Project kick-off: vertical take-off mapping drone

Our customer is a survey operator that runs its own fleet and pays for its own repairs. Its crews photograph farmland, quarries and road corridors from fields with no runway. They need a fixed-wing drone that takes off and lands vertically and cruises on its wing.

What it must do:
- Carry up to 550 g of camera. The standard camera is 96 x 62 x 36 mm, with a lens 58 mm across and 29 mm long. It looks straight down and is held by two M3 threads 68 mm apart.
- Fly for one hour on one battery, at 15 m/s or more and on about 130 W in cruise.
- Weigh 4.5 kg at take-off, camera included.
- Use a 21.6 V lithium pack, since the crews already own the chargers.
- Withstand 3.8 g in gusts.
- Survive a 10 cm drop onto its feet, on grass or stubble.
- Stand on a 3 m square landing mat.
- Travel in an estate car, with no piece longer than 1.1 m or wider than 0.8 m. One person puts it together without tools.
- Keep working in dust and a light shower.

Crews break things on landing. What breaks first should be cheap and quick to change at the roadside. Motors, servos and electronics must come out without cutting the airframe. When the aircraft is disarmed, its motors must have no power, but the crew must still be able to check the control surfaces.

We plan 250 aircraft a year. This is a mid-priced professional tool. Cost matters, but an hour in the air and cheap repairs matter more.

We are a small builder of light unmanned aircraft, and final assembly is bench work by hand. Hard tooling has to earn its keep at this volume, and we have no labour for hand-laid skins.

**Design reasoning**

**What an hour in the air demands**

Hover and cruise pull in opposite directions. A hover at this size takes about 950 W. A pack of 24 cells of 3 Ah and 3.6 V holds 259 Wh, so a pure multicopter would be down in 16 minutes. Cruise at 130 W for an hour takes 130 Wh, and two minutes of hover add 32 Wh. That leaves a reserve for wind and ageing cells.

My mass tally with wiring and the heaviest camera comes to 5.4 kg, not 4.5. I size everything for 5.4 kg, or 53 N.

**Three rotors that all tilt**

The obvious alternative is four fixed lift rotors and a pusher. With the tail motor's size throughout, five motors and controllers weigh 5 x (108 + 22) = 650 g. Three tilting rotors weigh 432 g of motors, 66 g of controllers and 120 g of tilt servos, 618 g in all. Mass doesn't decide it. Drag does: four stopped propellers on masts would stay in the wind for the whole hour.

Two rotors stand ahead of the wing and one on the fin. The front pair stops in cruise and its blades fold back. The smaller tail rotor then works alone. The balance point lies near y = 430 mm. With the rotors upright, the thrust lines are 217 mm ahead of it and 875 mm behind. The tail therefore carries about a fifth, 10 to 11 N, and each front rotor some 21 N. Full thrust is 32 + 32 + 17 = 81 N, 1.5 times the weight.

The front rotors tilt to 100 degrees. Tilting them in opposite senses gives yaw in hover.

**A wing that fits the car**

The span is 2,394 mm and the area about 0.44 m². At 17 m/s the lift coefficient is 53 / (0.5 x 1.225 x 17² x 0.44) = 0.68, which leaves room to slow to 15 m/s. A one-piece wing won't go in the car, so it parts 351 mm from the centre. Each outer wing with its spar is 974 mm long, and the centre body is 702 mm wide.

The outer spar is a 13.9 mm carbon tube that slides 120 mm into a 16 x 14 mm centre spar. At 3.8 g each outer wing lifts with 53 x 3.8 x 0.14 / 0.44 = 64 N. Its own mass takes back some 10 N, which leaves 54 N on the spar, taken at the middle of the wing's area, 362 mm beyond the joint. At the joint that gives 54 x 362 = 19.5 N m, or 160 MPa in the outer tube. At the fuselage side it gives about 37 N m, or 220 MPa in the centre spar. Front rotor thrust also twists the centre spar by 32 x 0.207 = 6.6 N m, so half its plies lie at 45 degrees.

**Tilting without hanging the motor on a servo**

A motor bolted straight to a servo arm would put its thrust, its torque and every hard landing through the servo's small output bearings. Instead, an aluminium cradle swings on two 4 x 9 mm ball bearings, 16.4 mm apart. A 13 mm servo arm turns it through a 50 mm link and an equal crank. The link stays at least 39 degrees off dead centre at both ends of travel.

The pivot sits 11 mm above the thrust line, so the motor climbs out of its fairing through a narrow cut-out. The price is torque: 32 N x 11 mm = 0.35 N m, against 0.4 N m rated and 1.2 N m at stall. The link then carries up to 42 N, which the servo's shaft still has to take sideways, so its bearing has to be checked for that. Rotor torque of 0.72 N m puts a couple of 44 N on the two bearings.

Hover takes about 0.49 N m from each front motor, rated at 0.5. That is tight, and only an estimate. It lasts only a minute or so at a time, but the windings' heat must be measured before release.

**Blades that fold themselves**

Each front blade swings on a 3 mm shoulder screw in a milled yoke. Spin opens it. A torsion spring gives about 11 N mm on the folded blade, whose weight asks about 7, so it stays folded on the ground too. The tail propeller never folds and is rigid.

**Control surfaces**

Small servos work two taped ailerons at ±20 degrees and an all-moving tailplane at ±15 degrees. There is no rudder.

**Foam outside, tubes and nylon inside**

Laid-up skins need labour that we don't have. Moulded particle foam leaves its tool with a finished surface, and its walls can be 3.2 to 6 mm. It takes point loads badly, so carbon tubes run between fittings that are bonded into it. The hollows open toward a mould half, the bays in wings and tailplane have 2 degrees of draft, and separate covers close them.

At 250 a year, the hidden fittings are laser-sintered PA12, which needs no tool and allows sockets, latch arms and cable holes in one piece. Bearing and sliding seats are reamed. Cowls, spinners, nacelle fairings and cell holders come several to an aircraft, so they earn injection moulds. The avionics tray and side plates are laser-cut birch plywood, light and easy to bond.

**Joints for cold hands**

Wings, tail, camera and battery nose each push home on sprung latches, and blind-mate connectors close as they seat. Two ground tubes carry the tail, about 55 mm deep in reamed sockets with 0.05 mm of play. That allows the tail to rock 0.05 degrees.

**Power and wiring**

The pack is six cells in series and four in parallel. Full thrust takes about 86 A, and 100 A from a nearly empty pack, or 25 A a cell against a rating of 30 A. Copper bars carry it, because the steel cell straps are too thin. A latching button closes the motors' switch. The servo supplies branch off before that switch, so surfaces move while the motors are dead. Leads run in channels beside the spar and through the boom, and motor wires cross each tilt axis in a slack loop.

**Landing, breaking and mending**

A 10 cm drop brings 5.3 J. I estimate 110 N at a foot on grass and up to 190 N on hard ground. The leg's root then sees 190 x 73 / 344 = 40 MPa in bending, and about 46 MPa with the twist from a foot that lies further aft, close to the yield of PA12. It should give way before the frame, and one screw changes it.

With its fairing off, a motor comes away with its cradle once the pivot and link screws are out. The tail motor's leads have a plug; the front motors' have none and must be freed at the speed controller. Both circuit boards hang from rails and drop out through the camera bay.

Glue would have to be cut, so sprung PA12 clips hold the radio, the satellite receiver, the airspeed sensor and the range sensor. By my estimate a pull of 4 to 11 N frees them. Beside the power board the radio would stand on the solid edge of the tray, with no straight way out. It hangs in the hood instead, on a shelf of the front frame, and drops out once the battery nose is off. Hard ground at all three feet gives 3 x 190 / 5.4 = 106 m/s², which pulls at its 18 g with about 2 N, against the 11 N of its clip. The receiver comes out at the tail joint, and the sensors through the camera bay, the airspeed sensor after the power board.

**Order of assembly**

Tray, side plates and centre spar come first, then boards, front frame and tail socket. Nacelle beams and harness follow, and the shells close over them. Tilt units, tail and outer wings are built as separate groups. The pack is welded, wired and tested before it is bonded into the nose.

**Check against the brief**

- Payload 550 g: met for thrust, 81 / 53 = 1.5. A hard landing pulls the camera at its latches with 0.55 x 106 = 58 N; their hold has to be worked out.
- Camera fit: met for size and threads. The lens looks through a 46 mm opening about 10 mm below its front; whether that clips the picture's corners is to be tested.
- One hour on 130 W: to be tested. At 17 m/s it needs a lift-to-drag ratio near 13 if the drive is 55% efficient.
- 15 m/s: to be tested.
- 4.5 kg: missed, at an estimated 5.4 kg. Foam and battery dominate. One string of six cells fewer would save only 6 x 46.5 = 279 g and load the others with 100 / 3 = 33 A, above their 30 A. Even with the whole 550 g of camera left out too, that makes 829 g of the 900 g needed. So I have to ask the buyer before release: will 5.4 kg do, or should I draw a smaller aircraft that carries less for a shorter time?
- 21.6 V: met, 6 x 3.6 V. The crews' chargers need an adapter to the pack's blind-mate socket. That adapter isn't in the model yet.
- 3.8 g: to be tested. The 7 x 5 mm tip spar works hardest: about 31 N acts 0.24 m beyond its root, which makes 7.4 N m, or about 300 MPa.
- 10 cm drop: to be tested. Hard ground brings the legs close to yield.
- Landing mat: met, 2,394 mm by about 1,480 mm.
- Car: met, longest piece 974 mm, widest 702 mm.
- No tools: met, both wings, tail, camera and battery latch by hand.
- Dust and shower: to be tested. A duct drains the roof inlet, but motors and tilt joints are unsealed.
- Repairs: met for legs, blades, motors, speed controllers, servos, boards, radio, satellite receiver and sensors. Missed for the arming button and the service socket, which are glued into the upper shell. Clips or screws must take the place of that glue before release. Missed too for the cell monitor, which is bonded in with the pack, so a dead one means a new battery, and for the tail skid, which is bonded to the boom. The monitor and the pack need screws, and the skid a foot that unscrews. All shells but the camera's are bonded, so a crushed one means a new module. Whether that is cheap enough I have to ask the buyer once the modules are priced.
- Disarmed state: met by the circuit as planned, to be tested on the boards.
- Cost: not costed. A costing has to show whether moulds for 16 foam and 5 injection-moulded pieces pay at 250 a year.

Two more weak spots stay open. With the light camera there is no room for more weight in the tail. The rearmost safe balance point has to be worked out, and the battery moved forward if the margin is too thin. And full thrust needs about 18.3 V, which a nearly empty pack only just gives by my estimate. Before release, a test with aged cells must set the charge at which the autopilot lands. None of these changes is in the model yet: it still shows the 5.4 kg aircraft, with the arming button, the service socket, the cell monitor, the pack and the skid glued in, and sets no landing charge.

design.py (build123d, millimetres) builds the pieces and their assembly, and ends with product, the parts list, where each made piece names the folder of its shop programs. Its other words: bodies: what moves as one, the first standing still; joins: how the copies of a body hold; joints: a tree, each at 0 in the pose drawn; stops: copies that meet at the end of a range; loops: pins that close a linkage; springs: their two ends; cables: drawn only; order: each copy with the way it comes from, and how far; show: about six seconds of the product at work; yearly: how many are made in a year; spec: the ratings, loads, sizes and flows of such a product; drives: what moves each axis; tools: tool points with their payload; balances: it walks, flies, swims or balances. Part 1 of 4:

FILE: design.py
"""Tilt-rotor mapping aircraft: a foam motor glider with two folding front rotors and a tail rotor, all three tilting."""

import math
from bisect import bisect
from functools import cache
from itertools import accumulate

from build123d import *


# Aircraft axes: x to the port tip, y aft from the nose, z up from the wing's chord plane.
STANCE, FLOOR = 3, 162.5  # degrees nose up on its feet; height of the origin above the floor
HALF_SPAN = 1197
PLAY, GLUE, FIT = 0.2, 0.1, 0.3  # gap at a seam; bond line in foam; what a sintered socket is wider than its plug
DRAFT, FINE_DRAFT = 2, 0.75  # of pockets in foam; of injection mouldings
PLATE, SHEET = 2.5, 1.2  # bulkheads and ribs; fairings
KEY, DOWEL = 3, (3, 6)  # depth of the V in a tube's end, which a ridge in its socket enters; the pin that places a sleeve on a tube
CONTACT_FLANGE, CONTACT_RECESS, CONTACT_NOSE = (1.5, 1), 0.3, 5  # blind-mate connectors: rim and its thickness, depth under the joint face, guide nose

# Fuselage rows: y, half width, bottom, top, widest line, fullness above and below it
FUSELAGE = [
    (3, 2.5, -59, -54, -56.5, 2, 2), (6, 6.5, -63, -50, -56.5, 2, 2), (12, 10.5, -67, -46, -56, 2, 2), (25, 16, -72, -39, -56, 2, 2.1),
    (54, 26, -80, -25, -54, 2, 2.3), (96, 37, -88, -8, -50, 2.1, 2.6), (138, 47, -94, 8, -44, 2.1, 2.9), (225, 61, -100, 30, -24, 2.2, 3),
    (275, 67, -102, 39, -13, 2.2, 3.1), (344, 72, -103, 46, -13, 2.2, 3.2), (450, 73, -100, 50, -13, 2.2, 3.2), (544, 68, -93, 47, -13, 2.2, 3),
    (640, 60, -84, 40, -13, 2.2, 2.7), (797, 48, -74, 26, -20, 2.2, 2.4), (960, 36, -66, 11, -26, 2.2, 2.2), (1130, 27, -60, -3, -32, 2.2, 2.2),
    (1337, 20, -56, -16, -37, 2.1, 2.1), (1420, 16, -53, -22, -38, 2, 2), (1452, 11, -49, -28, -39, 2, 2), (1464, 5.5, -45, -34, -39.5, 2, 2),
    (1467, 2, -41.5, -37.5, -39.5, 2, 2),
]
NOSE_SEAM, TAIL_SEAM, SHELL_SEAM = 281, 640, -26
HOOD_TIP, HOOD_END_Z, HOOD_CORNER = (146, 6.5), -15, 10  # the white hood over the battery nose
BAY_FRONT, BAY_REAR = 338, 500  # camera module
BODY_WALL, BELLY_WALL, BOOM_WALL, WING_WALL = 6, 5, 4, 3.5
CABIN_FRONT = 205  # the hood is hollow behind this y
HUMP = [(450, 27, 30, 53, 38, 2.6, 2), (490, 28, 30, 53.5, 38, 2.6, 2), (545, 24, 28, 49.5, 35, 2.4, 2), (600, 15, 26, 41, 32, 2.2, 2)]  # fairing behind the air inlet
INLET, INLET_Y, ARM_BUTTON, SERVICE_PORT = (50, 7), 447, (0, 348), (22, 405)
DUCT, DUCT_Y, DUCT_FLOOR, DUCT_END = (28, 14), 547, (31.5, 26), -90  # from the inlet along the roof and down out of the belly
FLANK_SCREWS, FLANK_Z, FLANK_SEAT = ((67.5, 301), (69.5, 325)), -20, 0.24  # x under the head, y
ARM_BUTTON_R, SERVICE_SOCKET, BUTTON_Z, PORT_Z = 4, (9, 4, 10), 37, 36.5

# Wing rows: x, leading edge, trailing edge, thickness
WING_SEAM = 351
INNER_WING = [(48, 327, 588, 42), (60, 331, 578, 35), (75, 333, 571, 30.5), (100, 335, 568, 28.3), (150, 335, 567, 28), (250, 337, 566, 28), (WING_SEAM, 340, 564, 28)]
OUTER_WING = [(WING_SEAM, 340, 564, 28), (470, 349, 561, 25.7), (610, 362, 559, 23), (750, 378, 556, 20.3), (876, 394, 553, 17.8), (1000, 413, 548, 15.4),
              (1078, 429, 545, 13.9), (1125, 444, 542, 12.9), (1160, 461, 539, 10.5), (1182, 478, 535, 7.5), (1193, 493, 531, 5.5), (HALF_SPAN, 505, 526, 4.5)]
CAMBER = 0.21  # as a share of the thickness
TRAILING_EDGE = 3.2  # the thinnest that foam fills
COVER_TOP, COVER_LEDGE, FOAM_RIB = -1, 5, 6  # the covers close the hollow wings from below
INNER_COVER_Y, INNER_RIBS = (354, 497), (76, 140, 204, 268, 328)
OUTER_COVER = ((WING_SEAM, 356, 497), (900, 410, 482))  # x, front and rear edge
OUTER_BAYS = ((416, 446), (500, 580), (586, 668), (674, 780), (786, 895))
SPAR_Y, SPAR_Z, SPAR_D, OUTER_SPAR_D, TUBE_WALL = 420, 5, 16, 13.9, 1
OUTER_SPAR_X, SPAR_BUSH = (231, 641), (40, 1.5)  # the bush in the spar's end: length, flange
SPAR_NOSE = (8, 9, 10)  # the cone that finds the centre spar's bore: length, d at its tip, length of its shank
TIP_SPAR_D, TIP_SPAR_LENGTH, TIP_SWEEP, TIP_DROOP = 7, 400, 3.5, 0.4  # it leaves the bush so many degrees aft and down
FRONT_WAY, REAR_WAY, WAY_TOP = (380, 402), (438, 456), 10  # cable ways before and behind the spar
WING_BUTTON, WING_LATCH_Z, WING_PEG = (392, 386, 20), 9, (482, 4, 6)  # x, y, d; top of the latch arm; y, z, d
WING_PLUG_Y, WING_PLUG, WING_PLUG_Z = 447, (16, 7, 10), 5
HINGE_ROOT, HINGE_TIP, HINGE_SLOPE = (368, 517, 9.8), (1120, 521, 4.9), 9  # aileron hinge line and the slope of its tape
HINGE_GAP, HINGE_BEVEL, TAPE = 0.8, 27, (14, 0.2)
AILERON_THROW, ELEVATOR_THROW = 20, 15
AILERON_TUBE, AILERON_TUBE_X = (13, -6, 4, 0.5), (20, 540)  # carries the horn's torque along the aileron: y, z, d, wall, from the hinge's root

# Nacelles and pod: y from the tilt pivot, radius
NACELLE_X, FRONT_PIVOT_Y, TAIL_PIVOT_Y, POD_Z = 300, 224, 1316, 196
SPINNER = [(-107, 0), (-105, 4.3), (-98, 9.3), (-86, 14), (-71.5, 16.5)]
COWL = [(-70.5, 21.3), (-17, 22.5)]  # its mouth is a ring of 410 mm2 round the spinner
COWL_WINDOW, COWL_RIBS = (16, 42), {45: 2.4, 135: 6, 225: 6, 315: 2.4}  # under the motor: width, length; degrees from the top and width of each rib
FAIRING = [(-16.5, 22.5), (2, 23.9), (22, 25), (48, 25.7), (65, 26), (82, 26.2), (100, 26.4), (109.5, 26.5)]
POD = [(-16.5, 22.5), (22, 25), (60, 25), (100, 21), (140, 13), (161, 6), (166, 0)]
POD_WALL = 0.8
BLISTER, BLISTER_AT = [(-18, 0), (-11, 5), (0, 7), (12, 5.2), (22, 0)], (14, 50, -14.5)  # room for the servo arm
CUT_OUT = (21, 16)  # width, and its end behind the pivot
VENTS = (5, 94, 2.5, 18)  # slots under the speed controller: pitch, y, width, length
NACELLE_SEAM = FRONT_PIVOT_Y + FAIRING[-1][0] + 0.5  # the gap lets the beam flex
NACELLE = [(NACELLE_SEAM, 26.5, -26.5, 26.5, 0, 2, 2), (400, 27, -25, 29, 0, 2, 2), (470, 25, -20, 28.5, 0, 2, 2), (540, 19, -13, 22, 0, 2, 2),
           (580, 13, -8, 16, 0, 2, 2), (602, 7.5, -3.5, 11, 0, 2, 2), (608, 4.5, -2, 8, 0, 2, 2), (610, 2.5, -1.5, 5, 0, 2, 2)]
BEAM_D, BEAM_WAY = 16, 36
JOINER_WIDTH, JOINER_SOCKET, JOINER_SCREW, JOINER_GRIP = 24, 26, 12.5, 3.5
JOINER_STUD = 0.6  # how far the stud enters the spar's wall: it stays out of the bore, where the outer spar slides

# Tilt unit, from the point of the thrust line under the pivot
PIVOT_Z, TILT_RANGE, TAIL_TILT_RANGE = 11, 100, 90
MOTOR_FACE, CRADLE_BACK, CRADLE_D, SHAFT_RELIEF = -21, -17, 38, 9
LEAD_NOTCH, LEAD_Z, GROMMET = (10, 18), 16, 0.6  # d and height of the notch at whose place the leads leave the motor's rim; their height; wall of its grommet
MOTOR_HOLES = [(12.5, 0), (-12.5, 0), (0, 9.5), (0, -9.5)]  # M3 on the 19 x 25 cross of 35 mm outrunners
MOTOR_D, MOTOR_LENGTH, TAIL_MOTOR_LENGTH, HUB_FACE, SHAFT_D, SHAFT_END, HUB_SCREW = 35, 48, 36, -72, 5, -84, 6
EAR_IN, EAR_OUT, EAR_R, EAR_NECK, EAR_FILLET, CRANK_R = 6.2, 9.2, 6.5, (-8, 7), 5, 3.5
CRANK, CRANK_ANGLE, SERVO_Y = 13, 37, 49
TONGUE, TONGUE_R = 5.5, 7
BEARING, BEARING_FLANGE, TIGHT = (4, 9, 4), (10.3, 1), 0.01  # size F684: bore, outside, width; interference of the reamed seats
SLEEVE_D, SLEEVE_SEAT, SLEEVE_COLLAR, INNER_RING = 7.46, 7.5, (9, 0.4), 5.6  # the sleeve between both inner rings, and the bore in which it is bonded
PIVOT_SCREW = (20, 7, (7, 3))  # shoulder screw 4 mm with M3: shoulder, thread, head
LINK_THICK, LINK_EYE, LINK_HOLE, LINK_WIDTH = 1.52, 8, 4, 5
BUSH_D, BUSH_BORE, BUSH_FLANGE, BUSH_LENGTH = 3.95, 2.6, (6, 1), 2.7
TILT_SERVO, TILT_SERVO_TOP, TILT_SERVO_TAB, TILT_SERVO_SCREWS = (35.5, 15, 27.5), EAR_IN - 1, -3, (18, 60.5)
TILT_SERVO_Y = (SERVO_Y + 8 - TILT_SERVO[0], SERVO_Y + 8)
BEAM_SOCKET, FIN_SOCKET = (68, 98), (-18.5, -46)
FAIRING_SCREWS, LUG = [(-16, 17), (14.5, 74), (-14.5, 74)], 2
POD_SKIRT = ((10, 40), (2, 68), (-13, 1))  # comes off with the upper pod, and lets the servo out
COWL_SCREWS, COWL_TAP, COWL_HOLE = (135, 225), 6, 2.2  # degrees from the top, depth in the cradle, clearance hole
ESC, ESC_AT, ESC_FINS, ESC_LUG = (16, 32, 6), (0, 88, -11), 5, (11, 5.5, 1.5)  # lugs: x, width, thickness
MOTOR_PLUG, MOTOR_PLUG_AT = (9, 9, 10), (-7, 97, -8)  # in the pod
YOKE, FOLD_R, FOLD_HOLE, BLADE_ROOT, YOKE_SLOT, SLOT_CORNER = (63, 15, 8), 27, 3.03, 8, 8.2, 1.7
BLADE_SCREW = (3, 20, 2.5, 5, (5, 2))  # shoulder screw, plain through both ears: d and length of the shoulder, of the thread, of the head
COLLAR_D, COLLAR_BORE, COLLAR_FLANGE, COLLAR_LENGTH = 5.6, 3.1, (8.5, 0.5), 5.3  # under that head; the blade's spring sits on it
SPRING_WIRE, SPRING_R, SPRING_TURNS, SPRING_PITCH, SPRING_BEND = 0.6, 3.5, 6, 0.65, 1.2
SPRING_FREE = 75  # degrees of preload: 11 N mm on the folded blade, whose weight gives 7, and 25 N mm on the open one
SPRING_HOLE, SPRING_REACH = (6.5, 1, 3), 9  # in the yoke: distance from the pin, d, depth; where the other leg lies on the blade's root
FOLD_Y = HUB_FACE - YOKE[2] / 2
SLOT_FLOOR = FOLD_R - BLADE_ROOT / 2 - 0.05
# Blade rows: distance from the pin or hub, offset, chord, thickness, pitch angle
BLADE = [(7, 0, 5, 5, 0), (20, 1, 14, 5.5, 22), (55, 4, 27, 3.6, 24), (95, 5, 28, 2.8, 18), (140, 4.2, 20, 1.8, 12), (163, 3.2, 11, 1.2, 10), (170, 3, 4, 1, 10)]
TAIL_BLADE = [(9.5, 0, 12, 6.5, 0), (21, 0, 13, 6, 6), (45, 1, 25, 4, 33), (75, 1, 27, 2.8, 23), (115, 0, 19, 1.8, 15), (134, 0, 10, 1.2, 12), (140, 0, 4, 1, 12)]
TAIL_ROTOR_POSE = 23

# Tail rows: z or x, leading edge, trailing edge, thickness
FIN = [(-36, 1270, 1447, 24), (10, 1281, 1449, 23), (100, 1301, 1453, 22), (191, 1320, 1457, 21)]
PYLON = [(-22, 1062, 1215, 38), (-6, 1080, 1200, 34), (6, 1092, 1188, 31), (20, 1098, 1180, 30)]
PYLON_ROOF = [(1050, -8), (1092, 8), (1130, 11), (1146, 7), (1230, -9)]
TAILPLANE = [(0, 1091, 1218, 14), (100, 1098, 1217, 13), (175, 1113, 1214, 11), (220, 1131, 1210, 9), (242, 1149, 1205, 7), (250, 1163, 1200, 5.5), (253, 1175, 1195, 4.5)]
TAILPLANE_Z, TAILPLANE_SCREW_Y, TAILPLANE_ROD = 26, 1148, (1162, -0.5, 3, 380)  # rod: y, z, d, length
TAILPLANE_COVER = ((0, 1099, 1196), (100, 1106, 1195), (194, 1128, 1190))  # closes the hollow tailplane from below: x, front and rear edge
TAILPLANE_WALL = 3.2
ROCKER_Y, ROCKER_Z, ROCKER_LEVER, ROCKER_SEAT, ROCKER_PEG_Y = 1130, 12, 20, ((-10, 10), (1112, 1157), 22), 1119
CHEEK_SEAT, ROCKER_SLOT, ROCKER_NOTCH = BEARING[1] + 0.03, EAR_OUT + 0.4, 11.5  # it has a tilt unit's pivot: the bearings' seats, half width of the pylon's slot, way of the screw
TAILPLANE_BUSH = (8, 15, 1.5)  # d, flange, its thickness
BOOM_Z, BOOM_D, BOOM_TUBE_WALL, BOOM_END = -37, 20, 0.5, 1372
FIN_SPAR_Y, FIN_SPAR_D, FIN_WAY, FIN_STEP = 1358, 10, (1381, 1395), (1436, -24)  # the port half has all of the fin behind that y and above that z
BOOM_BAYS = ((TAIL_SEAM, 801), (805.5, 926), (930.5, 1037), (1041.5, 1159), (1163.5, 1332), (1378, 1455))
FIN_BAYS, FIN_BAY_Z, CORNER_BED = ((1250, 1349), (1367, 1432)), (-30, 167), -6  # the fin's corner lies in solid foam up to that height
SLEEVE_WALL = 1.8  # of sintered sockets for tubes
SPIGOT, TAIL_PLUG, TAIL_BUTTON, TAIL_LATCH_X = (44, 30, 33), (26, 14, 10), (672, 14), 42
GUIDE_X, GUIDE_BORE, GUIDE_D, GUIDE_REACH, PLUG_SLEEVE = 32, 12, 11.95, 55, 40  # two ground tubes carry the tail in reamed sockets
RECEIVER_AT = (0, 668, 7)

# Small servos, rods and horns
SERVO, SERVO_AXIS, SERVO_ARM, ARM_THICK = (23, 12, 27), 6, 15, 2
SERVO_TAB, SERVO_TAB_Z, SERVO_SOCKET = 4.5, -7, 5  # its lead plugs in so far above the case's bottom
SERVO_HOLES = (SERVO_AXIS - SERVO[0] - SERVO_TAB / 2, SERVO_AXIS + SERVO_TAB / 2)
SERVO_POST, SERVO_STRAP = 7, (-13, 8, 1.5)  # the aileron servo's frame; its strap: place from the case's top, width, thickness
ROD_D, ROD_BEND, ROD_STAND, ROD_PIN, ROD_EYE = 2, 3, 4.2, 8.5, 2.03
AILERON_SERVO, HORN_EYE = (116, -45, -4), (3, -19)  # from the hinge's root
HORN_FOOT, HORN_SADDLE = (9.5, 23, AILERON_TUBE[1]), (14, 3.5)
SERVO_WINDOW, SERVO_FILM = ((86, 111), (-69, -32)), (4, -14, 0.2)  # under the aileron's servo; its film: rim, land, thickness
ELEVATOR_SERVO, ELEVATOR_ARM = (9, 1070, -20), 12
SERVO_LID, LID_SCREW = ((1044, 1086), (-36, -8)), (23, 1065, -31)  # lid beside the elevator's servo, and its screw

# Legs: centre x, y, z, chord, thickness; mast rows: z, leading edge, trailing edge, thickness
LEG = [(65, 313, -80, 29, 11), (80, 318, -93, 27, 11), (98, 328, -108, 24, 10.5), (120, 346, -127, 19, 9), (138, 370, -143, 11, 6)]
LEG_WAY, LEG_TENON, TENON_CORNER = Vector(1, 0, -0.9).normalized(), (22, 10, 20), 3
LEG_BOSS = (34, 21, 8.5, 10, 12)  # the bulge round a leg's socket: chord, thickness and corner at its mouth, length, degrees of flare
LEG_WALL_TOP = -70  # of the wall that ties both sockets together
SKID, SKID_THICK = [(712, -46), (716, -80), (748, -130), (768, -130), (752, -80), (752, -46)], 6
MAST = [(8, 158, 204, 13), (26, 156, 197, 11), (38, 150, 191, 9.5), (46, 140, 184, 8.5), (51, 140, 176, 7), (53, 150, 170, 3)]
MAST_TENON = ((-3.5, 3.5), (168, 190), 3)
PROBE_Y, PROBE_Z, PROBE_D, PROBE_WALL = (80, 160), 47, 4, 0.5
PITOT_D, PITOT_END, STATIC_HOLES = 2, 168, (24, 0.8)  # the probe's inner tube; the static holes' distance from its tip, and d
HOSE_D, HOSE_Y, HOSE_Z = 4, 183, (6.5, 12)  # static and total pressure

# Latch: a sprung arm with a button and a barb
LATCH_LENGTH, LATCH_WIDTH, LATCH_THICK, BARB, LATCH_TRAVEL = 58, 12, 4, 1.5, 2.1
STIFF_LATCH, PACK_LATCH, CAMERA_RAIL = 5.5, 6, 12  # the camera's and the battery's arms under the belly, where a carrying hand lies; depth of the rails of the camera's

# Battery of 18650 cells, 6 in series and 4 in parallel
CELL_D, CELL_LENGTH, CELL_PITCH, PACK_Z = 18.4, 65, 19.6, -51
HOLDER_LENGTH, HOLDER_RIM, HOLDER_POST, STRAP_THICK, STRAP_WIDTH = 7, 10.5, 1.8, 0.3, 9
INSULATOR, BAR_LENGTH, BAR_WIDTH = 0.8, 63.5, 5.5  # the sheet between the tiers; copper bars along the straps carry the pack's current
TIER_BAR, TIER_EAR = HOLDER_POST + INSULATOR / 2 - STRAP_THICK, (43.5, 7.5)  # two copper bars fill the gap between the tiers: thickness; x and d of the ears that are screwed together
BAR_Y = (STRAP_WIDTH + BAR_WIDTH) / 2  # from the middle of its row of cells
CELL_BUTTON, CELL_RING = (6.6, 1.2), (17.6, 8, 0.4)  # a cell's plus: d, height; the ring that covers its can's rim: d, bore, thickness
TERMINAL, TERMINAL_STEM, TERMINAL_Z = 1.21, 10, -69  # copper sheet; the stem that takes the lead, and the lead's height
PACK_REAR = NOSE_SEAM - PLAY - PLATE
TIER = CELL_LENGTH + 2 * HOLDER_POST
PACK_FRONT = PACK_REAR - 2 * TIER - INSULATOR
TIER_JOINT, TIER_BAR_Z = (PACK_FRONT + PACK_REAR) / 2, PACK_Z + CELL_PITCH + BAR_Y
BATTERY_PLATE, CHEEK = (100, 68, 20), (1.5, 38, 14)  # cheek: thickness, height at the plate and at its tip
PACK_SIDE = 1.5 * CELL_PITCH + HOLDER_RIM + GLUE
PRONG = (PACK_SIDE + 2, PACK_Z, 4, 28, 30)  # x, z, thickness, height, length
BATTERY_PLUG, BATTERY_PLUG_Z, NOSE_LATCH_Z = (48, 18, 10), -65, -90
BATTERY_BOX, BATTERY_FACE = (55, 25), 302  # the box holds the pack's socket off the cells, with room for its leads

# Frame and avionics
PLY, TRAY_Z, TRAY_HALF, SIDE_X, SIDE_TOP, SIDE_TABS, TAB = 3, -17, 50, 33, 18, (426, 590), 24
DOUBLER = 30  # length of the plates that widen the spar's bond
TRAY_TOP = TRAY_Z + PLY
TRAY_Y = (NOSE_SEAM + PLATE, TAIL_SEAM - PLATE)
BOARD_WIDTH, BOARD_THICK, BOARD_Z, BOARD_HOLES = 60, 1.6, 20, (52, 56)  # the boards hang with their parts and sockets down, toward the camera's bay
POWER_BOARD, PILOT_BOARD = (352, 104, 20), (478, 84, -10)  # y, length, middle of its screws, which all lie over the bay
SIDE_WAY = (16, BOOM_Z + 4)  # x and z of the holes beside the boom tube
SIDE_WINDOWS = ((296, 336), (346, 402), (440, 492), (502, 550), (560, 624))
BOARD_WAY = BOARD_WIDTH + 2 * FIT  # the boards come out downward, through the tray and the camera's bay
TRAY_HOLES = [(BOARD_WAY, 295, SPAR_Y - DOUBLER / 2), (BOARD_WAY, SPAR_Y + DOUBLER / 2, DUCT_Y - DUCT[1] / 2), (30, 602, 626)]  # width, front, rear
CAMERA, LENS, LENS_Y, CAMERA_Y, CAMERA_SCREWS = (62, 96, 36), (58, 29), 400, 402, (368, 436)
CAMERA_PLUG, CAMERA_PLUG_AT, CAMERA_LATCH, LID, LID_CROSS = (22, 8, 9), (43, 471), (44, 405), 2, 3.5
SHELL_BLOCK = (24, 7, 12)  # bonded to each end wall of the camera's shell; it takes a screw
SHELL_SCREWS = (BAY_FRONT + BELLY_WALL + SHELL_BLOCK[1] / 2, BAY_REAR - BELLY_WALL - SHELL_BLOCK[1] / 2)
CAMERA_POSTS, CAMERA_PEG = [(side * 44, y) for y in (BAY_FRONT + 7, BAY_REAR - 7) for side in (1, -1)], 4
RADIO_AT, RADIO_WAY = (-21, 252, 9), (-43, 2)  # under its shelf in the hood; x and z of its lead's hole in the front frame
RADIO, TAIL_ESC_Z, AIR_SENSOR, MONITOR, RECEIVER = (50, 28, 10), -42, (18, 14, 10), (46, 38, 8), (36, 36, 11)
XT60_HOLE = 4.5
# Sockets, from the middle of each board, whose x points to starboard: four XT60 and the tail's XT30 by their plus and minus pins, and the keyed JST sockets
BATTERY_PADS = [((-13, -20), (-20.2, -20)), ((4.2, -20), (-3, -20))]
POWER_PADS = {"port": ((-24.4, 35), (-17.2, 35)), "starboard": ((24.4, 35), (17.2, 35)), "tail": ((9, -7), (14, -7))}
POWER_PLUGS = {"port nacelle": (-20.5, 25), "starboard nacelle": (20.5, 25), "supply": (-10, 46), "signals": (11, 46), "monitor": (24.5, -17)}
PILOT_PLUGS = {"supply": (-10, -37), "signals": (11, -37), "port wing": (-25, -24), "starboard wing": (25, -24), "button": (0, -29), "camera": (-25, -7), "service": (25, -8),
               "airspeed": (-25, 7), "radio": (25, 7), "tail": (-7, 37), "range": (-25, 29), "tail drive": (25, 29)}
RANGER, RANGER_AT = (20, 30, 14), (0, 580, -80)
CLIP_WIDTH, CLIP_BARB, CLIP_STOP = 8, 0.8, 2  # sprung clips of the radio, the satellite receiver and the sensors
PACK_LEAD_D, INLET_LEAD_D, SUPPLY_D, TAIL_SUPPLY_D, PHASE_D, TAIL_PHASE_D = 5.2, 4.5, 3.5, 3, 2.8, 2.3  # power cables of 6, 4, 2.5, 1.5, 1.5 and 1 mm2
TRUNK_D, LOOM_D, LEAD_D, SIGNAL_D, TAP_D, BEND = 3.5, 2.5, 2, 1.4, 0.9, 3.4  # other cables; the bend radius of all, in diameters

X, Y, Z = Vector(1, 0, 0), Vector(0, 1, 0), Vector(0, 0, 1)
ADD, CUT, KEEP = Mode.ADD, Mode.SUBTRACT, Mode.INTERSECT
ALL = (-2000, 2000)
STAND = Location((0, 0, FLOOR), (-STANCE, 0, 0))


# ---------------------------------------------------------------- features and places

def about(middle, size):
    return middle - size / 2, middle + size / 2


def brick(x, y, z, mode=ADD):
    """A block between two values on each axis."""
    with Locations((sum(x) / 2, sum(y) / 2, sum(z) / 2)):
        Box(abs(x[1] - x[0]), abs(y[1] - y[0]), abs(z[1] - z[0]), mode=mode)


def rod(start, end, d, mode=ADD):
    """A round boss or hole from one point to another."""
    way = Vector(end) - Vector(start)
    with Locations(Plane(start, z_dir=way)):
        Cylinder(d / 2, way.length, align=(Align.CENTER, Align.CENTER, Align.MIN), mode=mode)


def drafted(start, end, d, mode=ADD):
    """A moulded boss or hole that widens from its start."""
    way = Vector(end) - Vector(start)
    add(Solid.make_cone(d / 2, d / 2 + way.length * math.tan(math.radians(FINE_DRAFT)), way.length, Plane(start, z_dir=way)), mode=mode)


def bore(mouth, end, d, lead=0.5):
    """A hole with a lead-in at its mouth."""
    rod(mouth, end, d, CUT)
    add(Solid.make_cone(d / 2 + lead, d / 2, lead, Plane(mouth, z_dir=Vector(end) - Vector(mouth))), mode=CUT)


def prism(plane, outline, span, mode=ADD, taper=0):
    """A polygon or a sketch, drawn on a plane and extruded between two offsets."""
    sketch = Face(Wire.make_polygon(outline)) if isinstance(outline, list) else outline
    face = sketch.face() if sketch.face().normal_at().Z > 0 else -sketch.face()
    extrude(plane.offset(span[0]) * face, span[1] - span[0], taper=taper, mode=mode)


def turned(profile):
    """A round piece from (radius, z)."""
    with BuildPart() as piece:
        with BuildSketch(Plane.XZ):
            Polygon(*profile, align=None)
        revolve(axis=Axis.Z)
    return piece.part


def pad(width, height, corner, at=(0, 0)):
    with BuildSketch() as sketch:
        with Locations(at):
            RectangleRounded(width, height, corner)
    return sketch.sketch


def corners(x, y):
    return [(x[0], y[0]), (x[1], y[0]), (x[1], y[1]), (x[0], y[1])]


def pocket(x, y, top, bottom=COVER_TOP - 1):
    """A drafted pocket that opens downward."""
    prism(Plane.XY, corners(x, y), (bottom, top), CUT, DRAFT)


def channel(x, y, z, d, across=Plane.YZ, bottom=-30):
    """A round-topped groove along x, or square to another plane, that opens downward."""
    with BuildSketch() as section:
        with Locations((y, (z + d / 2 + bottom) / 2)):
            SlotOverall(z + d / 2 - bottom, d, rotation=90)
    prism(across, section.sketch, x, CUT)


ACROSS = Plane((0, 0, 0), x_dir=(-1, 0, 0), z_dir=(0, 1, 0))  # sketches across the fuselage: to starboard, up; offsets along y


def key(place, d, mode=ADD):
    """The ridge across a socket's floor, or the V in a tube's end that sits on it. The ridge runs along x, the tube along z."""
    prism(Plane(place * Plane.YZ.location), [(-KEY - 0.2, -0.2), (KEY + 0.2, -0.2), (0, KEY)], about(0, d + 1), mode)


def contact_seat(place, size, rebate=True):
    """The hole for a blind-mate connector, and the rebate on which its flange stops. The place's z runs from the joint face into the plate."""
    (width, depth, height), (rim, thick) = size, CONTACT_FLANGE
    prism(Plane(place), corners(about(0, width + FIT), about(0, depth + FIT)), (-1, height + 5), CUT)
    if rebate:
        prism(Plane(place), corners(about(0, width + 2 * rim + FIT), about(0, depth + 2 * rim + FIT)), (-1, CONTACT_RECESS + thick), CUT)


def facing(point, z_dir, x_dir=None):
    return Plane(origin=point, x_dir=x_dir, z_dir=z_dir).location


def flipped(v):
    return Vector(-v.X, v.Y, v.Z)


def both(place):
    """A place on the port side and its twin, for a piece that is symmetric about its own XZ plane."""
    plane = Plane(place)
    return [place, facing(flipped(plane.origin), flipped(plane.z_dir), flipped(plane.x_dir))]


def mirrored(shape, plane=Plane.YZ):
    with BuildPart() as twin:
        add(shape)
        mirror(about=plane, mode=Mode.REPLACE)
    return twin.part


def cropped(shape, x=ALL, y=ALL, z=ALL):
    with BuildPart() as part:
        add(shape)
        brick(x, y, z, KEEP)
    return part.part


# ---------------------------------------------------------------- the skin

def even(rows, count):
    """Rows at even steps, on curves that pass through the given ones and never overshoot them."""
    steps = [math.hypot(b[0] - a[0], 3 * max(abs(v - u) for u, v in zip(a[1:4], b[1:4]))) ** 0.8 for a, b in zip(rows, rows[1:])]
    rates = [[(v - u) / h for u, v in zip(a, b)] for a, b, h in zip(rows, rows[1:], steps)]
    slopes = [rates[0], *([2 * p * q / (p + q) if p * q > 0 else 0 for p, q in zip(a, b)] for a, b in zip(rates, rates[1:])), rates[-1]]
    out = []
    for i in range(count):
        s, k = i * sum(steps) / (count - 1), 0
        while k < len(steps) - 1 and s > steps[k]:
            s, k = s - steps[k], k + 1
        t, h = s / steps[k], steps[k]
        out.append([(1 + 2 * t) * (1 - t) ** 2 * a + t * (1 - t) ** 2 * h * p + t * t * (3 - 2 * t) * b + t * t * (t - 1) * h * q
                    for a, b, p, q in zip(rows[k], rows[k + 1], slopes[k], slopes[k + 1])])
    return out


def oval(y, half, bottom, top, mid, above, below):
    """A fuselage section across y. Both halves lean in from the widest line, which gives the draft."""
    edges = []
    for high, power in ((top - mid, above), (bottom - mid, below)):
        lean = 0.03 * abs(high)
        turns = [k * math.pi / 200 for k in range(201)]
        rise = [abs(math.sin(t)) ** (2 / power) if 0 < k < 200 else 0 for k, t in enumerate(turns)]
        fine = [((half - lean * r) * math.copysign(abs(math.cos(t)) ** (2 / power), math.cos(t)), y, mid + high * r) for t, r in zip(turns, rise)]
        run = [0, *accumulate(math.dist(a, b) for a, b in zip(fine, fine[1:]))]
        spots = [(bisect(run, s := run[-1] * k / 10) - 1, s) for k in range(1, 10)]
        points = [fine[0], *(Vector(fine[i]) + (Vector(fine[i + 1]) - Vector(fine[i])) * ((s - run[i]) / (run[i + 1] - run[i])) for i, s in spots), fine[-1]]
        ways = [Vector(-lean, 0, way * high).normalized() * (run[-1] / 10) for way in (1, -1)]
        edges.append(Edge.make_spline(points, ways, parameters=list(range(11)), scale=False))
    return Wire(edges)


def foil(x, lead, trail, thickness, camber=CAMBER, edge=TRAILING_EDGE):
    """An aerofoil section across x."""
    depth, shares = thickness - edge / 3, [(k / 6) ** 2 for k in range(7)]
    faces = [[Vector(x, lead + (trail - lead) * s, side * (1.3 * depth * math.sqrt(s) * (1 - s) + edge / 2 * s) + 4 * camber * depth * s * (1 - s))
              for s in shares] for side in (1, -1)]
    return Wire([*(Edge.make_spline(points, parameters=list(range(7))) for points in faces), Edge.make_line(faces[0][-1], faces[1][-1])])


@cache
def stations(front, rear):
    """Fuselage rows from one y to another, closer together where the outline turns."""
    fine = even(FUSELAGE, 1200)
    rows = [row for row in fine if front <= row[0] <= rear]
    steps = max(3, round(len(rows) / 22))
    picked = [rows[round(k * (len(rows) - 1) / steps)] for k in range(steps + 1)]
    return [[front, *picked[0][1:]], *picked[1:-1], [rear, *picked[-1][1:]]]


@cache
def fuselage(front=FUSELAGE[0][0], rear=FUSELAGE[-1][0]):
    return Solid.make_loft([oval(*row) for row in stations(front, rear)])


@cache
def inside(wall, front, rear, arch=False):
    """The room in the fuselage between two stations. An arch is widest below the shell seam, so that its core draws downward."""
    return Solid.make_loft([oval(y, half - wall, bottom + wall, top - wall, *((SHELL_SEAM - 2, 2.6) if arch else (mid, above)), below)
                            for y, half, bottom, top, mid, above, below in stations(front, rear)])


@cache
def inner_wing():
    return Solid.make_loft([foil(*row) for row in even(INNER_WING, 14)])


@cache
def outer_wing():
    return Solid.make_loft([foil(*row) for row in even(OUTER_WING, 24)])


@cache
def nacelle():
    return Solid.make_loft([Pos(NACELLE_X, 0, 0) * oval(*row) for row in even(NACELLE, 16)])


@cache
def tailplane():
    half = even(TAILPLANE, 14)
    return Solid.make_loft([foil(*row, camber=0) for row in [*([-x, *rest] for x, *rest in half[:0:-1]), *half]])


def upright(rows, count, edge=TRAILING_EDGE):
    """A symmetric aerofoil body that stands on the centre plane."""
    return Solid.make_loft([Rot(0, -90, 0) * foil(*row, camber=0, edge=edge) for row in even(rows, count)])


def spindle(profile, wall=0):
    """A smooth body of revolution about y through (y, radius), or the room inside its wall, which runs past an open end."""
    points = [(r - wall, y) if r else (0, y - math.copysign(1.5 * wall, y)) for y, r in profile]
    ends = [[(r, y + way * wall), (0, y + way * wall)] if r else [] for (r, y), way in ((points[0], -1), (points[-1], 1))]
    with BuildPart() as body:
        with BuildSketch():
            with BuildLine():
                Spline(points) if len(points) > 2 else Line(points)
                Polyline(*dict.fromkeys([points[0], *ends[0], *ends[1][::-1], points[-1]]))
            make_face()
        revolve(axis=Axis.Y)
    return body.part


@cache
def nose_side():
    """All that lies before and under the hood line."""
    with BuildPart() as side:
        with BuildSketch(Plane.YZ) as outline:
            Polygon((-20, -150), (NOSE_SEAM, -150), (NOSE_SEAM, HOOD_END_Z), HOOD_TIP, (HOOD_TIP[0], 60), (-20, 60), align=None)
            fillet(outline.vertices().group_by(Axis.X)[-1].sort_by(Axis.Y)[-1], HOOD_CORNER)
        extrude(amount=120, both=True)
    return side.part


def wing_bays(wing, outlines):
    """Lightening bays that follow the upper skin."""
    with BuildPart() as bays:
        for outline in outlines:
            prism(Plane.XY, outline, (COVER_TOP - 1, 30), taper=DRAFT)
        add(Pos(0, 0, -WING_WALL) * wing, mode=KEEP)
    return bays.part


def floor_cut():
    """Trims a foot flat on the floor."""
    split(bisect_by=Plane(STAND.inverse()), keep=Keep.TOP)


# ---------------------------------------------------------------- the latch of every module
# Its x runs from the joint face into the module, its z outward through the button.

def latch(place, button_at, button_d, skin, mate=PLATE, slot=0, thick=LATCH_THICK):
    """A sprung arm in its frame. The barb catches behind the mating plate; the button ends flush with the skin."""
    hook, side = -(mate + 1.5 * PLAY), LATCH_WIDTH / 2
    with BuildPart() as button:
        with BuildSketch(Plane(place).offset(2)):
            with Locations((button_at, 0)):
                SlotOverall(slot, button_d) if slot else Circle(button_d / 2)
        extrude(amount=40)
        add(skin, mode=KEEP)
    with BuildPart() as arm:
        brick((0, LATCH_LENGTH + 4), (-side - 3.5, side + 3.5), (-thick - 1, 0))
        brick((-1, LATCH_LENGTH), (-side - 1, side + 1), (-thick - 2, 1), CUT)
        prism(Plane.XZ, [(LATCH_LENGTH, 0), (hook, 0), (hook, PLAY + BARB), (hook - 1, PLAY + BARB), (hook - 6, -0.8), (hook - 6, -thick), (LATCH_LENGTH, -thick)], (-side, side))
        brick(about(button_at, 6), (-side, side), (0, 2.5))
    add([place * arm.part, button.part])


def latch_window(place, x, own=False, thick=LATCH_THICK):
    """The arm's way through its own plate, or the window on whose edge the barb catches."""
    side, depth = LATCH_WIDTH / 2 + (1 if own else FIT), thick + LATCH_TRAVEL
    add(place * Solid.make_box(x[1] - x[0], 2 * side, depth + (1 if own else PLAY), Plane((x[0], -side, -depth))), mode=CUT)


def button_notch(button, more=0):
    """The notch in a foam shell's rim for a slot-shaped button."""
    middle, width, length = button
    return pad(2 * middle + length + 1 + 2 * more, width + 1 + 2 * more, width / 2 + more)


def unit_clip(place, size):
    """Two sprung arms and two low stops for a cased unit that stands on z = 0 of its place. The barbs slope, so that a firm pull frees it."""
    x, y, top = (size[0] + FIT) / 2, (size[1] + FIT) / 2, size[2]
    with BuildPart() as half:
        prism(Plane.XZ, [(x, -1), (x + SHEET, -1), (x + SHEET, top + 2 * CLIP_BARB), (x, top + 2 * CLIP_BARB), (x - CLIP_BARB, top + CLIP_BARB), (x, top)], about(0, CLIP_WIDTH))
        brick(about(0, CLIP_WIDTH), (y, y + SHEET), (-1, CLIP_STOP))
    add([place * half.part, place * Rot(0, 0, 180) * half.part])


WING_LATCH = facing((WING_SEAM + PLAY, WING_BUTTON[1], WING_LATCH_Z), Z, X)
NOSE_LATCH = facing((0, NOSE_SEAM - PLAY, NOSE_LATCH_Z), -Z, -Y)
TAIL_LATCHES = both(facing((TAIL_LATCH_X, TAIL_SEAM + PLAY, 0), X, Y))
CAMERA_LATCHES = both(facing((*CAMERA_LATCH, TRAY_Z - PLAY), X, -Z))
NOSE_BUTTON, CAMERA_BUTTON = (19, 16, 37), (19, 14, 19)  # from the joint face, width, length

# Blind-mate connectors: the socket, which is always on the live side, and the plug
WING_CONTACTS = [facing((x, WING_PLUG_Y, WING_PLUG_Z), into, Y) for x, into in ((WING_SEAM, -X), (WING_SEAM + PLAY, X))]
TAIL_CONTACTS = [facing((0, TAIL_SEAM - SPIGOT[2] - gap, BOOM_Z), into, X) for gap, into in ((PLAY, -Y), (0, Y))]
BATTERY_CONTACTS = [facing((0, BATTERY_FACE + gap, BATTERY_PLUG_Z), into, X) for gap, into in ((0, -Y), (PLAY, Y))]
CAMERA_CONTACTS = [facing((*CAMERA_PLUG_AT, TRAY_Z - CONTACT_RECESS - CONTACT_FLANGE[1] - gap), into, Y) for gap, into in ((0, Z), (PLAY, -Z))]


# ---------------------------------------------------------------- centre body

RIB_X = WING_SEAM - PLATE
BEAM_Y = (FRONT_PIVOT_Y + BEAM_SOCKET[0], SPAR_Y - SPAR_D / 2 - 2)
LEG_ROOT = facing(LEG[0][:3], LEG_WAY, Y)
LEG_SCREW = LEG_ROOT * facing((LEG_TENON[0] / 2 + 4, 0, -LEG_TENON[2] + 6), X)
FLANK_HEADS = [facing((side * x, y, FLANK_Z), side * X) for side in (1, -1) for x, y in FLANK_SCREWS]
SPAR_DOWEL_X = SIDE_X - PLY / 2
TAIL_ESC = facing((0, DUCT_Y - DUCT[1] / 2 + SHEET - ESC[2], TAIL_ESC_Z), Y, X)
RADIO_PLACE, AIR_SENSOR_PLACE = facing(RADIO_AT, -Z, Y), facing((0, TRAY_Y[0], sum(HOSE_Z) / 2), Y, X)


def cabin():
    return inside(BODY_WALL, CABIN_FRONT, TAIL_SEAM + 5, arch=True)


@cache
def centre_skin():
    """Fuselage top, hood, inner wings and nacelle tails as one body, hollow along the fuselage."""
    with BuildPart() as skin:
        add(cropped(fuselage(100, TAIL_SEAM - PLATE), z=(SHELL_SEAM, 100)))
        add(nose_side(), mode=CUT)
        add(Solid.make_loft([oval(*row) for row in even(HUMP, 7)]))
        wing = cropped(inner_wing().fuse(nacelle()), x=(0, RIB_X))
        add([wing, mirrored(wing)])
        add(cabin(), mode=CUT)
    return skin.part


def inner_cover_room(gap=0):
    """Where the port cover lies: under the wing's bays and the front of the nacelle."""
    (front, rear), strip = INNER_COVER_Y, about(NACELLE_X, 68 + 2 * gap)
    with BuildPart() as room:
        brick((40, WING_SEAM), (front - gap, rear + gap), (-40, COVER_TOP))
        brick(strip, (NACELLE_SEAM - 5, front), (-40, COVER_TOP))
    return room.part


def beam_way():
    """Room in the port nacelle for the beam, its leads and the joiner."""
    with BuildPart() as way:
        rod((NACELLE_X, NACELLE_SEAM - 5, 0), (NACELLE_X, FRONT_WAY[1] - 6, 0), BEAM_WAY)
        rod((NACELLE_X, FRONT_WAY[0], 0), (NACELLE_X, REAR_WAY[0], 0), JOINER_WIDTH + 2)
    return way.part


def upper_shell_blank():
    front, rear = INNER_COVER_Y[0] + COVER_LEDGE, INNER_COVER_Y[1] - COVER_LEDGE
    ribs = [*INNER_RIBS, WING_SEAM + 5]
    spans = [(a + FOAM_RIB, b) for a, b in zip(ribs, ribs[1:]) if not a < NACELLE_X < b]
    with BuildPart() as rooms:  # all that is hollow in the port wing
        add([inner_cover_room(GLUE), beam_way(), wing_bays(inner_wing(), [corners(x, (front, rear)) for x in spans])])
        for way in (FRONT_WAY, REAR_WAY):
            prism(Plane.XY, corners((40, WING_SEAM), way), (COVER_TOP - 1, WAY_TOP), taper=DRAFT)
        prism(Plane.YZ, pad(SPAR_D + GLUE, 2 * SPAR_D, SPAR_D / 2, (SPAR_Y, SPAR_Z - SPAR_D / 2 + GLUE / 2)), (40, WING_SEAM))
        prism(Plane.XY, corners(about(NACELLE_X, JOINER_WIDTH + 4), (FRONT_WAY[0] - 2, REAR_WAY[1] - 4)), (COVER_TOP - 1, SPAR_Z + JOINER_SCREW + 4), taper=DRAFT)
    with BuildPart() as shell:
        add(centre_skin())
        add([rooms.part, mirrored(rooms.part)], mode=CUT)
        brick((-56, 56), (NOSE_SEAM - 15, NOSE_SEAM + 1), (-40, HOOD_END_Z + 1), CUT)  # the hood's corners stand on the side walls only
        brick(about(0, 7 + 2 * GLUE), (MAST_TENON[1][0] - GLUE, MAST_TENON[1][1] + GLUE), (-20, 60), CUT)  # mast
        pocket((-4, 4), (MAST_TENON[1][1] - 2, NOSE_SEAM + 2), HOSE_Z[1] + 3, -20)  # air hoses
        prism(Plane.XY, pad(INLET[0], INLET[1] + PLAY, INLET[1] / 2, (0, INLET_Y)), (20, 70), CUT)
        rod((*ARM_BUTTON, 20), (*ARM_BUTTON, 70), 2 * ARM_BUTTON_R + GLUE, CUT)
        brick(about(SERVICE_PORT[0], SERVICE_SOCKET[0] + GLUE), about(SERVICE_PORT[1], SERVICE_SOCKET[1] + GLUE), (20, 70), CUT)
    return shell.part


def make_upper_shell():
    with BuildPart() as shell:
        add(upper_shell_blank())
        for head in FLANK_HEADS:
            add(head * turned([(0, -10), (1.2, -10), (1.2, FLANK_SEAT - 0.78), (2.5, FLANK_SEAT), (2.5, 5), (0, 5)]), mode=CUT)  # the head beds into the drill's cone
    return shell.part


def duct_room(inset):
    """The air duct's outside, or the room inside its wall; it is open to the roof and at its foot."""
    front, (drop, rear) = INLET_Y - INLET[1] / 2 - 2.5 + inset, about(DUCT_Y, DUCT[1] - 2 * inset)
    half = [(INLET[0] / 2 + 2 - inset, front), (INLET[0] / 2 + 2 - inset, INLET_Y + 7), (DUCT[0] / 2 - inset, INLET_Y + 38), (DUCT[0] / 2 - inset, rear)]
    foot, top = DUCT_END - inset, 44 + inset
    with BuildPart() as room:
        prism(Plane.XY, [*half, *((-x, y) for x, y in half[::-1])], (foot, top))
        prism(Plane.YZ, [(front, top), (front, DUCT_FLOOR[0] + inset), (drop, DUCT_FLOOR[1] + inset), (drop, foot), (rear, foot), (rear, top)], about(0, 2 * INLET[0]), KEEP)
    return room.part


def make_air_duct():
    """Bonded under the roof, it leads the inlet's air, and any rain, past the fins of the tail's speed controller and out of the belly."""
    (x, width, thick), (drop, rear) = ESC_LUG, about(DUCT_Y, DUCT[1])
    with BuildPart() as cabin_and_belly:
        add(cabin())
        brick(ALL, (drop - 20, rear + 20), (-150, 0))
    with BuildPart() as duct:
        add(duct_room(0))
        brick(about(0, DUCT[0] + 8), (drop, rear + 4), (TRAY_TOP, TRAY_TOP + SHEET))  # rests on the tray
        add(duct_room(SHEET), mode=CUT)
        add(cabin_and_belly.part, mode=KEEP)
        for side in (x, -x):
            boss = TAIL_ESC * Pos(side, 0, thick)
            prism(Plane(boss), Face(Wire.make_circle(width / 2)), (0, 7))
            prism(Plane(boss), Face(Wire.make_circle(0.85)), (0, 5.8), CUT)
        prism(Plane(TAIL_ESC), corners(about(0, ESC[0] + FIT), about(0, ESC[1] + FIT)), (0, ESC[2] + ESC_FINS), CUT)
    return duct.part


@cache
def make_inner_cover_port():
    with BuildPart() as cover:
        add(centre_skin())
        add(inner_cover_room(), mode=KEEP)
        add(beam_way(), mode=CUT)
        rod((30, SPAR_Y, SPAR_Z), (WING_SEAM, SPAR_Y, SPAR_Z), SPAR_D + GLUE, CUT)
        brick(about(NACELLE_X, JOINER_WIDTH + 2), (SPAR_Y - 14, SPAR_Y + 14), (SPAR_Z - JOINER_SCREW - 4, 5), CUT)
    return cover.part


def make_inner_cover_starboard():
    return mirrored(make_inner_cover_port())


def make_lower_shell():
    """Open to the camera's bay, from which a hand reaches the range sensor and the tail's speed controller."""
    x, y, z = RANGER_AT
    with BuildPart() as shell:
        add(cropped(fuselage(BAY_REAR + PLAY, TAIL_SEAM - PLATE), z=(-150, SHELL_SEAM)))
        add(inside(BELLY_WALL, BAY_REAR - 5, TAIL_SEAM + 5), mode=CUT)
        brick(about(x, RANGER[0] + 8), about(y, RANGER[1] + 8), (z - 7, z - SHEET))  # seat of the range sensor's clip
        rod((x, y, -120), (x, y, z + 1), 16, CUT)
        brick(about(0, DUCT[0] + PLAY), about(DUCT_Y, DUCT[1] + PLAY), (-120, z), CUT)  # air outlet and drain
    return shell.part

def make_range_clip():
    """Bonded to its seat in the lower shell; the range sensor stands on it at z = 0 and looks down through it."""
    with BuildPart() as piece:
        brick(about(0, RANGER[0] + 6), about(0, RANGER[1] + 6), (-SHEET, 0))
        rod((0, 0, -2), (0, 0, 1), 16, CUT)
        unit_clip(Location(), RANGER)
    return piece.part


def make_front_frame():
    """Bulkhead and chin in one: it takes the battery, the legs and the front of the tray."""
    face, back = NOSE_SEAM, NOSE_SEAM + PLATE
    (x, z, thick, height, length), (chord, deep, corner, bulge, flare) = PRONG, LEG_BOSS
    with BuildPart() as socket:
        extrude(Plane(LEG_ROOT) * pad(chord, deep, corner), -bulge, taper=-flare)
        fillet(socket.faces().sort_by(Axis((0, 0, 0), LEG_WAY))[-1].edges(), 1.5)
        prism(Plane(LEG_ROOT), pad(chord - 1, deep - 1, corner - 2), (-LEG_TENON[2] - 3, 1 - bulge))
        brick(about(x, thick + 4.5), (face, face + length + 2), (z - height / 2 - 6, TRAY_Z))  # takes the battery's prong, and stands between leg and tray
    with BuildPart() as frame:
        add(cropped(fuselage(face, BAY_FRONT - PLAY), z=(-150, SHELL_SEAM)))
        add(cropped(inside(1.5, back, BAY_FRONT + 5), z=(-150, SHELL_SEAM - 2)), mode=CUT)
        brick((-58, 58), (back, BAY_FRONT), (SHELL_SEAM - 3, 0), CUT)
        prism(ACROSS, [(54, SHELL_SEAM), (54, -5), (38, SIDE_TOP), (-38, SIDE_TOP), (-54, -5), (-54, SHELL_SEAM)], (face, back))
        brick((-TRAY_HALF, TRAY_HALF), (face, back + 8), (TRAY_Z - 2, TRAY_Z))  # ledge for the tray
        brick(about(RADIO_AT[0], RADIO[1] + 3), (RADIO_AT[1] - RADIO[0] / 2 - 1.5, back), (RADIO_AT[2], RADIO_AT[2] + 1.5))  # the radio hangs under this shelf
        prism(Plane.YZ, [(RADIO_AT[1] - RADIO[0] / 2, RADIO_AT[2] + 1), (back, RADIO_AT[2] + 1), (back, RADIO_AT[2] + 8)], about(RADIO_AT[0], 1.6))
        unit_clip(RADIO_PLACE, RADIO)
        unit_clip(AIR_SENSOR_PLACE, AIR_SENSOR)
        rod((RADIO_WAY[0], face - 1, RADIO_WAY[1]), (RADIO_WAY[0], back + 1, RADIO_WAY[1]), 6, CUT)
        prism(ACROSS, pad(BATTERY_BOX[0] + 5, BATTERY_BOX[1] + 5, 4, (0, BATTERY_PLUG_Z)), (face, BATTERY_FACE + PLAY + PLATE))
        for side in (1, -1):  # lugs for the upper shell's screws
            for head, y in FLANK_SCREWS:
                lug = (side * (head - 15), side * 80), about(y, 7)
                add([cropped(cabin(), *lug, (SHELL_SEAM - 1, FLANK_Z + 3.5)), cropped(inside(1, back, BAY_FRONT), *lug, (SHELL_SEAM - 5, SHELL_SEAM - 0.5))])
        add([socket.part, mirrored(socket.part)])
        add(cropped(inside(1, back, BAY_FRONT), y=about(LEG[0][1], PLATE), z=(-150, LEG_WALL_TOP)))
        for side in (1, -1):
            brick(about(side * x, thick + FIT), (face - 1, face + length + 3), about(z, height + FIT), CUT)
            prism(Plane.YZ, pad(length - 8, 9, 3, (face + length / 2 + 1, TRAY_Z - 7.5)), about(side * x, thick + 5), CUT)
        prism(ACROSS, pad(BATTERY_BOX[0] + 1, BATTERY_BOX[1] + 1, 2, (0, BATTERY_PLUG_Z)), (face - 1, BATTERY_FACE + PLAY), CUT)
        contact_seat(BATTERY_CONTACTS[1], BATTERY_PLUG)
        for head in FLANK_HEADS:
            prism(Plane(head), Face(Wire.make_circle(0.85)), (-17, -5), CUT)
        prism(ACROSS, pad(56, 22, 6, (0, -35)), (face - 1, back + 1), CUT)
        prism(ACROSS, pad(HOSE_D + 1, HOSE_Z[1] - HOSE_Z[0] + HOSE_D + 1, HOSE_D / 2, (0, sum(HOSE_Z) / 2)), (face - 1, back + 1), CUT)
        latch_window(NOSE_LATCH, (-PLATE - 1, 1), thick=PACK_LATCH)
        for root, screw in zip(both(LEG_ROOT), both(LEG_SCREW)):
            prism(Plane(root), pad(LEG_TENON[0] + FIT, LEG_TENON[1] + FIT, TENON_CORNER + FIT / 2), (-LEG_TENON[2] - 0.5, 1), CUT)
            prism(Plane(screw), Face(Wire.make_circle(1.55)), (-5, 1), CUT)
            prism(Plane(screw), Face(Wire.make_circle(3)), (0, 5), CUT)
    return frame.part


@cache
def make_leg_port():
    with BuildPart() as leg:
        add(Solid.make_loft([Plane((x, y, z), Y, LEG_WAY) * Wire.make_ellipse(chord / 2, thick / 2) for x, y, z, chord, thick in even(LEG, 9)]))
        prism(Plane(LEG_ROOT), pad(*LEG_TENON[:2], TENON_CORNER), (-LEG_TENON[2], 0))
        chamfer(leg.faces().sort_by(Axis((0, 0, 0), LEG_WAY))[0].edges(), 0.8)
        prism(Plane(LEG_SCREW), Face(Wire.make_circle(1.15)), (-15, 0), CUT)
        floor_cut()
    return leg.part


def make_leg_starboard():
    return mirrored(make_leg_port())


def make_probe_mast():
    """One passage leads from the probe's outer tube to the lower hose, one from its inner tube to the upper."""
    (x, y, foot), end = MAST_TENON, PROBE_Y[1]
    passages = ([(end + 2, PROBE_Z), (end + 2, 34), (172, 26), (172, HOSE_Z[0])], [(PITOT_END - 1, PROBE_Z), (171, PROBE_Z), (177, 33), (177, HOSE_Z[1])])
    with BuildPart() as mast:
        add(upright(MAST, 11, 1.5))
        add(fuselage(100, NOSE_SEAM), mode=CUT)
        brick(x, y, (foot, 27))
        for d, floor in ((PROBE_D + FIT, end), (PROBE_D - 0.6, end + 3.5), (PITOT_D + GLUE, PITOT_END)):
            rod((0, PROBE_Y[0], PROBE_Z), (0, floor, PROBE_Z), d, CUT)
        for z, spots in zip(HOSE_Z, passages):
            rod((0, HOSE_Y, z), (0, y[1], z), HOSE_D + GLUE, CUT)  # the hose is sealed in here
            path = Wire.make_polygon([(0, *spot) for spot in (*spots, (y[1] + 1, z))], close=False)
            add(Solid.sweep(Face(Plane(path @ 0, z_dir=path % 0) * Wire.make_circle(1.25)), path, transition=Transition.ROUND), mode=CUT)
    return mast.part


def make_tail_socket():
    """Rear bulkhead of the centre body. Two reamed sockets under the side plates take the tail's guide tubes; the spigot stands free between them."""
    width, height, depth = SPIGOT
    face, floor, front = TAIL_SEAM - PLATE, TAIL_SEAM - depth - PLAY, TAIL_SEAM - GUIDE_REACH
    with BuildPart() as socket:
        add(fuselage(face, TAIL_SEAM))
        brick(about(0, width + 5), (floor - PLATE, face), (BOOM_Z - height / 2 - 2, TRAY_Z))
        brick((-TRAY_HALF, TRAY_HALF), (face - 8, face), (TRAY_Z - 2, TRAY_Z))
        for x in (GUIDE_X, -GUIDE_X):
            rod((x, front, BOOM_Z), (x, face, BOOM_Z), GUIDE_BORE + 2 * SLEEVE_WALL)
            brick(about(x, 2), (front, face), (BOOM_Z, TRAY_Z))
            brick(about(x, 12), (front, face), (TRAY_Z - 2, TRAY_Z))
            bore((x, TAIL_SEAM, BOOM_Z), (x, front - 1, BOOM_Z), GUIDE_BORE, 2)
        prism(ACROSS, pad(width + 1, height + 1, 3, (0, BOOM_Z)), (floor, TAIL_SEAM + 1), CUT)
        contact_seat(TAIL_CONTACTS[0], TAIL_PLUG)
        prism(ACROSS, pad(56, 34, 10, (0, 9)), (face - 1, TAIL_SEAM + 1), CUT)
        prism(ACROSS, pad(48, 14, 6, (0, -66)), (face - 1, TAIL_SEAM + 1), CUT)
        for place in TAIL_LATCHES:
            latch_window(place, (-PLATE - 1, 1))
    return socket.part


def tray_outline():
    """The tray in the flat, in aircraft x and y."""
    window = STIFF_LATCH + LATCH_TRAVEL + PLAY
    with BuildSketch() as tray:
        with Locations((0, sum(TRAY_Y) / 2)):
            RectangleRounded(2 * TRAY_HALF, TRAY_Y[1] - TRAY_Y[0], 3)
        with Locations([(side * (SIDE_X + PLY / 2), y) for side in (1, -1) for y in SIDE_TABS]):
            Rectangle(PLY + PLAY, TAB + PLAY, mode=CUT)
        for width, front, rear in TRAY_HOLES:
            with Locations((0, (front + rear) / 2)):
                RectangleRounded(width, rear - front, 1.5, mode=CUT)
        with Locations((0, DUCT_Y - 1)):
            Rectangle(DUCT[0] + FIT, DUCT[1] + 2 + FIT, mode=CUT)
        with Locations(CAMERA_POSTS):
            Circle((CAMERA_PEG + FIT) / 2, mode=CUT)
        with Locations(CAMERA_PLUG_AT):
            Rectangle(CAMERA_PLUG[1] + PLAY, CAMERA_PLUG[0] + PLAY, mode=CUT)
        with Locations([(side * (CAMERA_LATCH[0] + PLAY - window / 2), CAMERA_LATCH[1]) for side in (1, -1)]):
            Rectangle(window, LATCH_WIDTH + 2 * FIT, mode=CUT)
    return tray.sketch


def make_tray():
    with BuildPart() as tray:
        extrude(tray_outline(), PLY)
    return tray.part


def side_plate_outline():
    """A side plate in the flat, in aircraft y and z."""
    with BuildSketch() as plate:
        Polygon(*corners(TRAY_Y, (TRAY_TOP, SIDE_TOP)), align=None)
        with Locations([(y, TRAY_TOP) for y in SIDE_TABS]):
            Rectangle(TAB, 2 * PLY)
        with Locations((SPAR_Y, SPAR_Z)):
            Circle(SPAR_D / 2 + GLUE, mode=CUT)
        for front, rear in SIDE_WINDOWS:
            with Locations(((front + rear) / 2, 0)):
                RectangleRounded(rear - front, 20, 6, mode=CUT)
    return plate.sketch


def make_side_plate():
    with BuildPart() as plate:
        extrude(side_plate_outline(), PLY)
    return plate.part


def doubler_outline():
    with BuildSketch() as plate:
        Polygon(*corners(about(SPAR_Y, DOUBLER), (TRAY_TOP, SIDE_TOP)), align=None)
        with Locations((SPAR_Y, SPAR_Z)):
            Circle(SPAR_D / 2 + GLUE, mode=CUT)
            Rectangle(DOUBLER, DOWEL[0] + GLUE, align=(Align.MAX, Align.CENTER), mode=CUT)  # for the dowel that clocks the spar
    return plate.sketch


def make_spar_doubler():
    with BuildPart() as plate:
        extrude(doubler_outline(), PLY)
    return plate.part


def make_board_rail():
    """Sits on a side plate's top edge, against a spar doubler; the board hangs under its two bosses."""
    x, seat, boss, span = BOARD_HOLES[0] / 2, BOARD_Z + BOARD_THICK, (6.4, 9), about(0, BOARD_HOLES[1] + 10)
    with BuildPart() as rail:
        brick((BOARD_WAY / 2, SIDE_X), span, (SIDE_TOP - 6, SIDE_TOP))
        brick((BOARD_WAY / 2, SIDE_X + PLY), span, (SIDE_TOP, BOARD_Z))
        for y in about(0, BOARD_HOLES[1]):
            brick((BOARD_WAY / 2, SIDE_X), about(y, boss[0]), (BOARD_Z, seat))
            brick((x, SIDE_X), about(y, boss[0]), (seat, seat + boss[1]))
            rod((x, y, seat), (x, y, seat + boss[1]), boss[0])
            bore((x, y, seat), (x, y, seat + boss[1]), 2.3, 0.3)
    return rail.part


def board_screws(board):
    return corners(about(0, BOARD_HOLES[0]), about(board[2], BOARD_HOLES[1]))


def bare_board(board, *pins):
    with BuildPart() as piece:
        with BuildSketch():
            Rectangle(BOARD_WIDTH, board[1])
            for spots, d in ((board_screws(board), 3.2), *pins):
                with Locations(spots):
                    Circle(d / 2, mode=CUT)
        extrude(amount=BOARD_THICK)
    return piece.part


def make_power_board():
    return bare_board(POWER_BOARD, *((pins, XT60_HOLE) for pins in (*BATTERY_PADS, POWER_PADS["port"], POWER_PADS["starboard"])))


def make_autopilot():
    return bare_board(PILOT_BOARD)
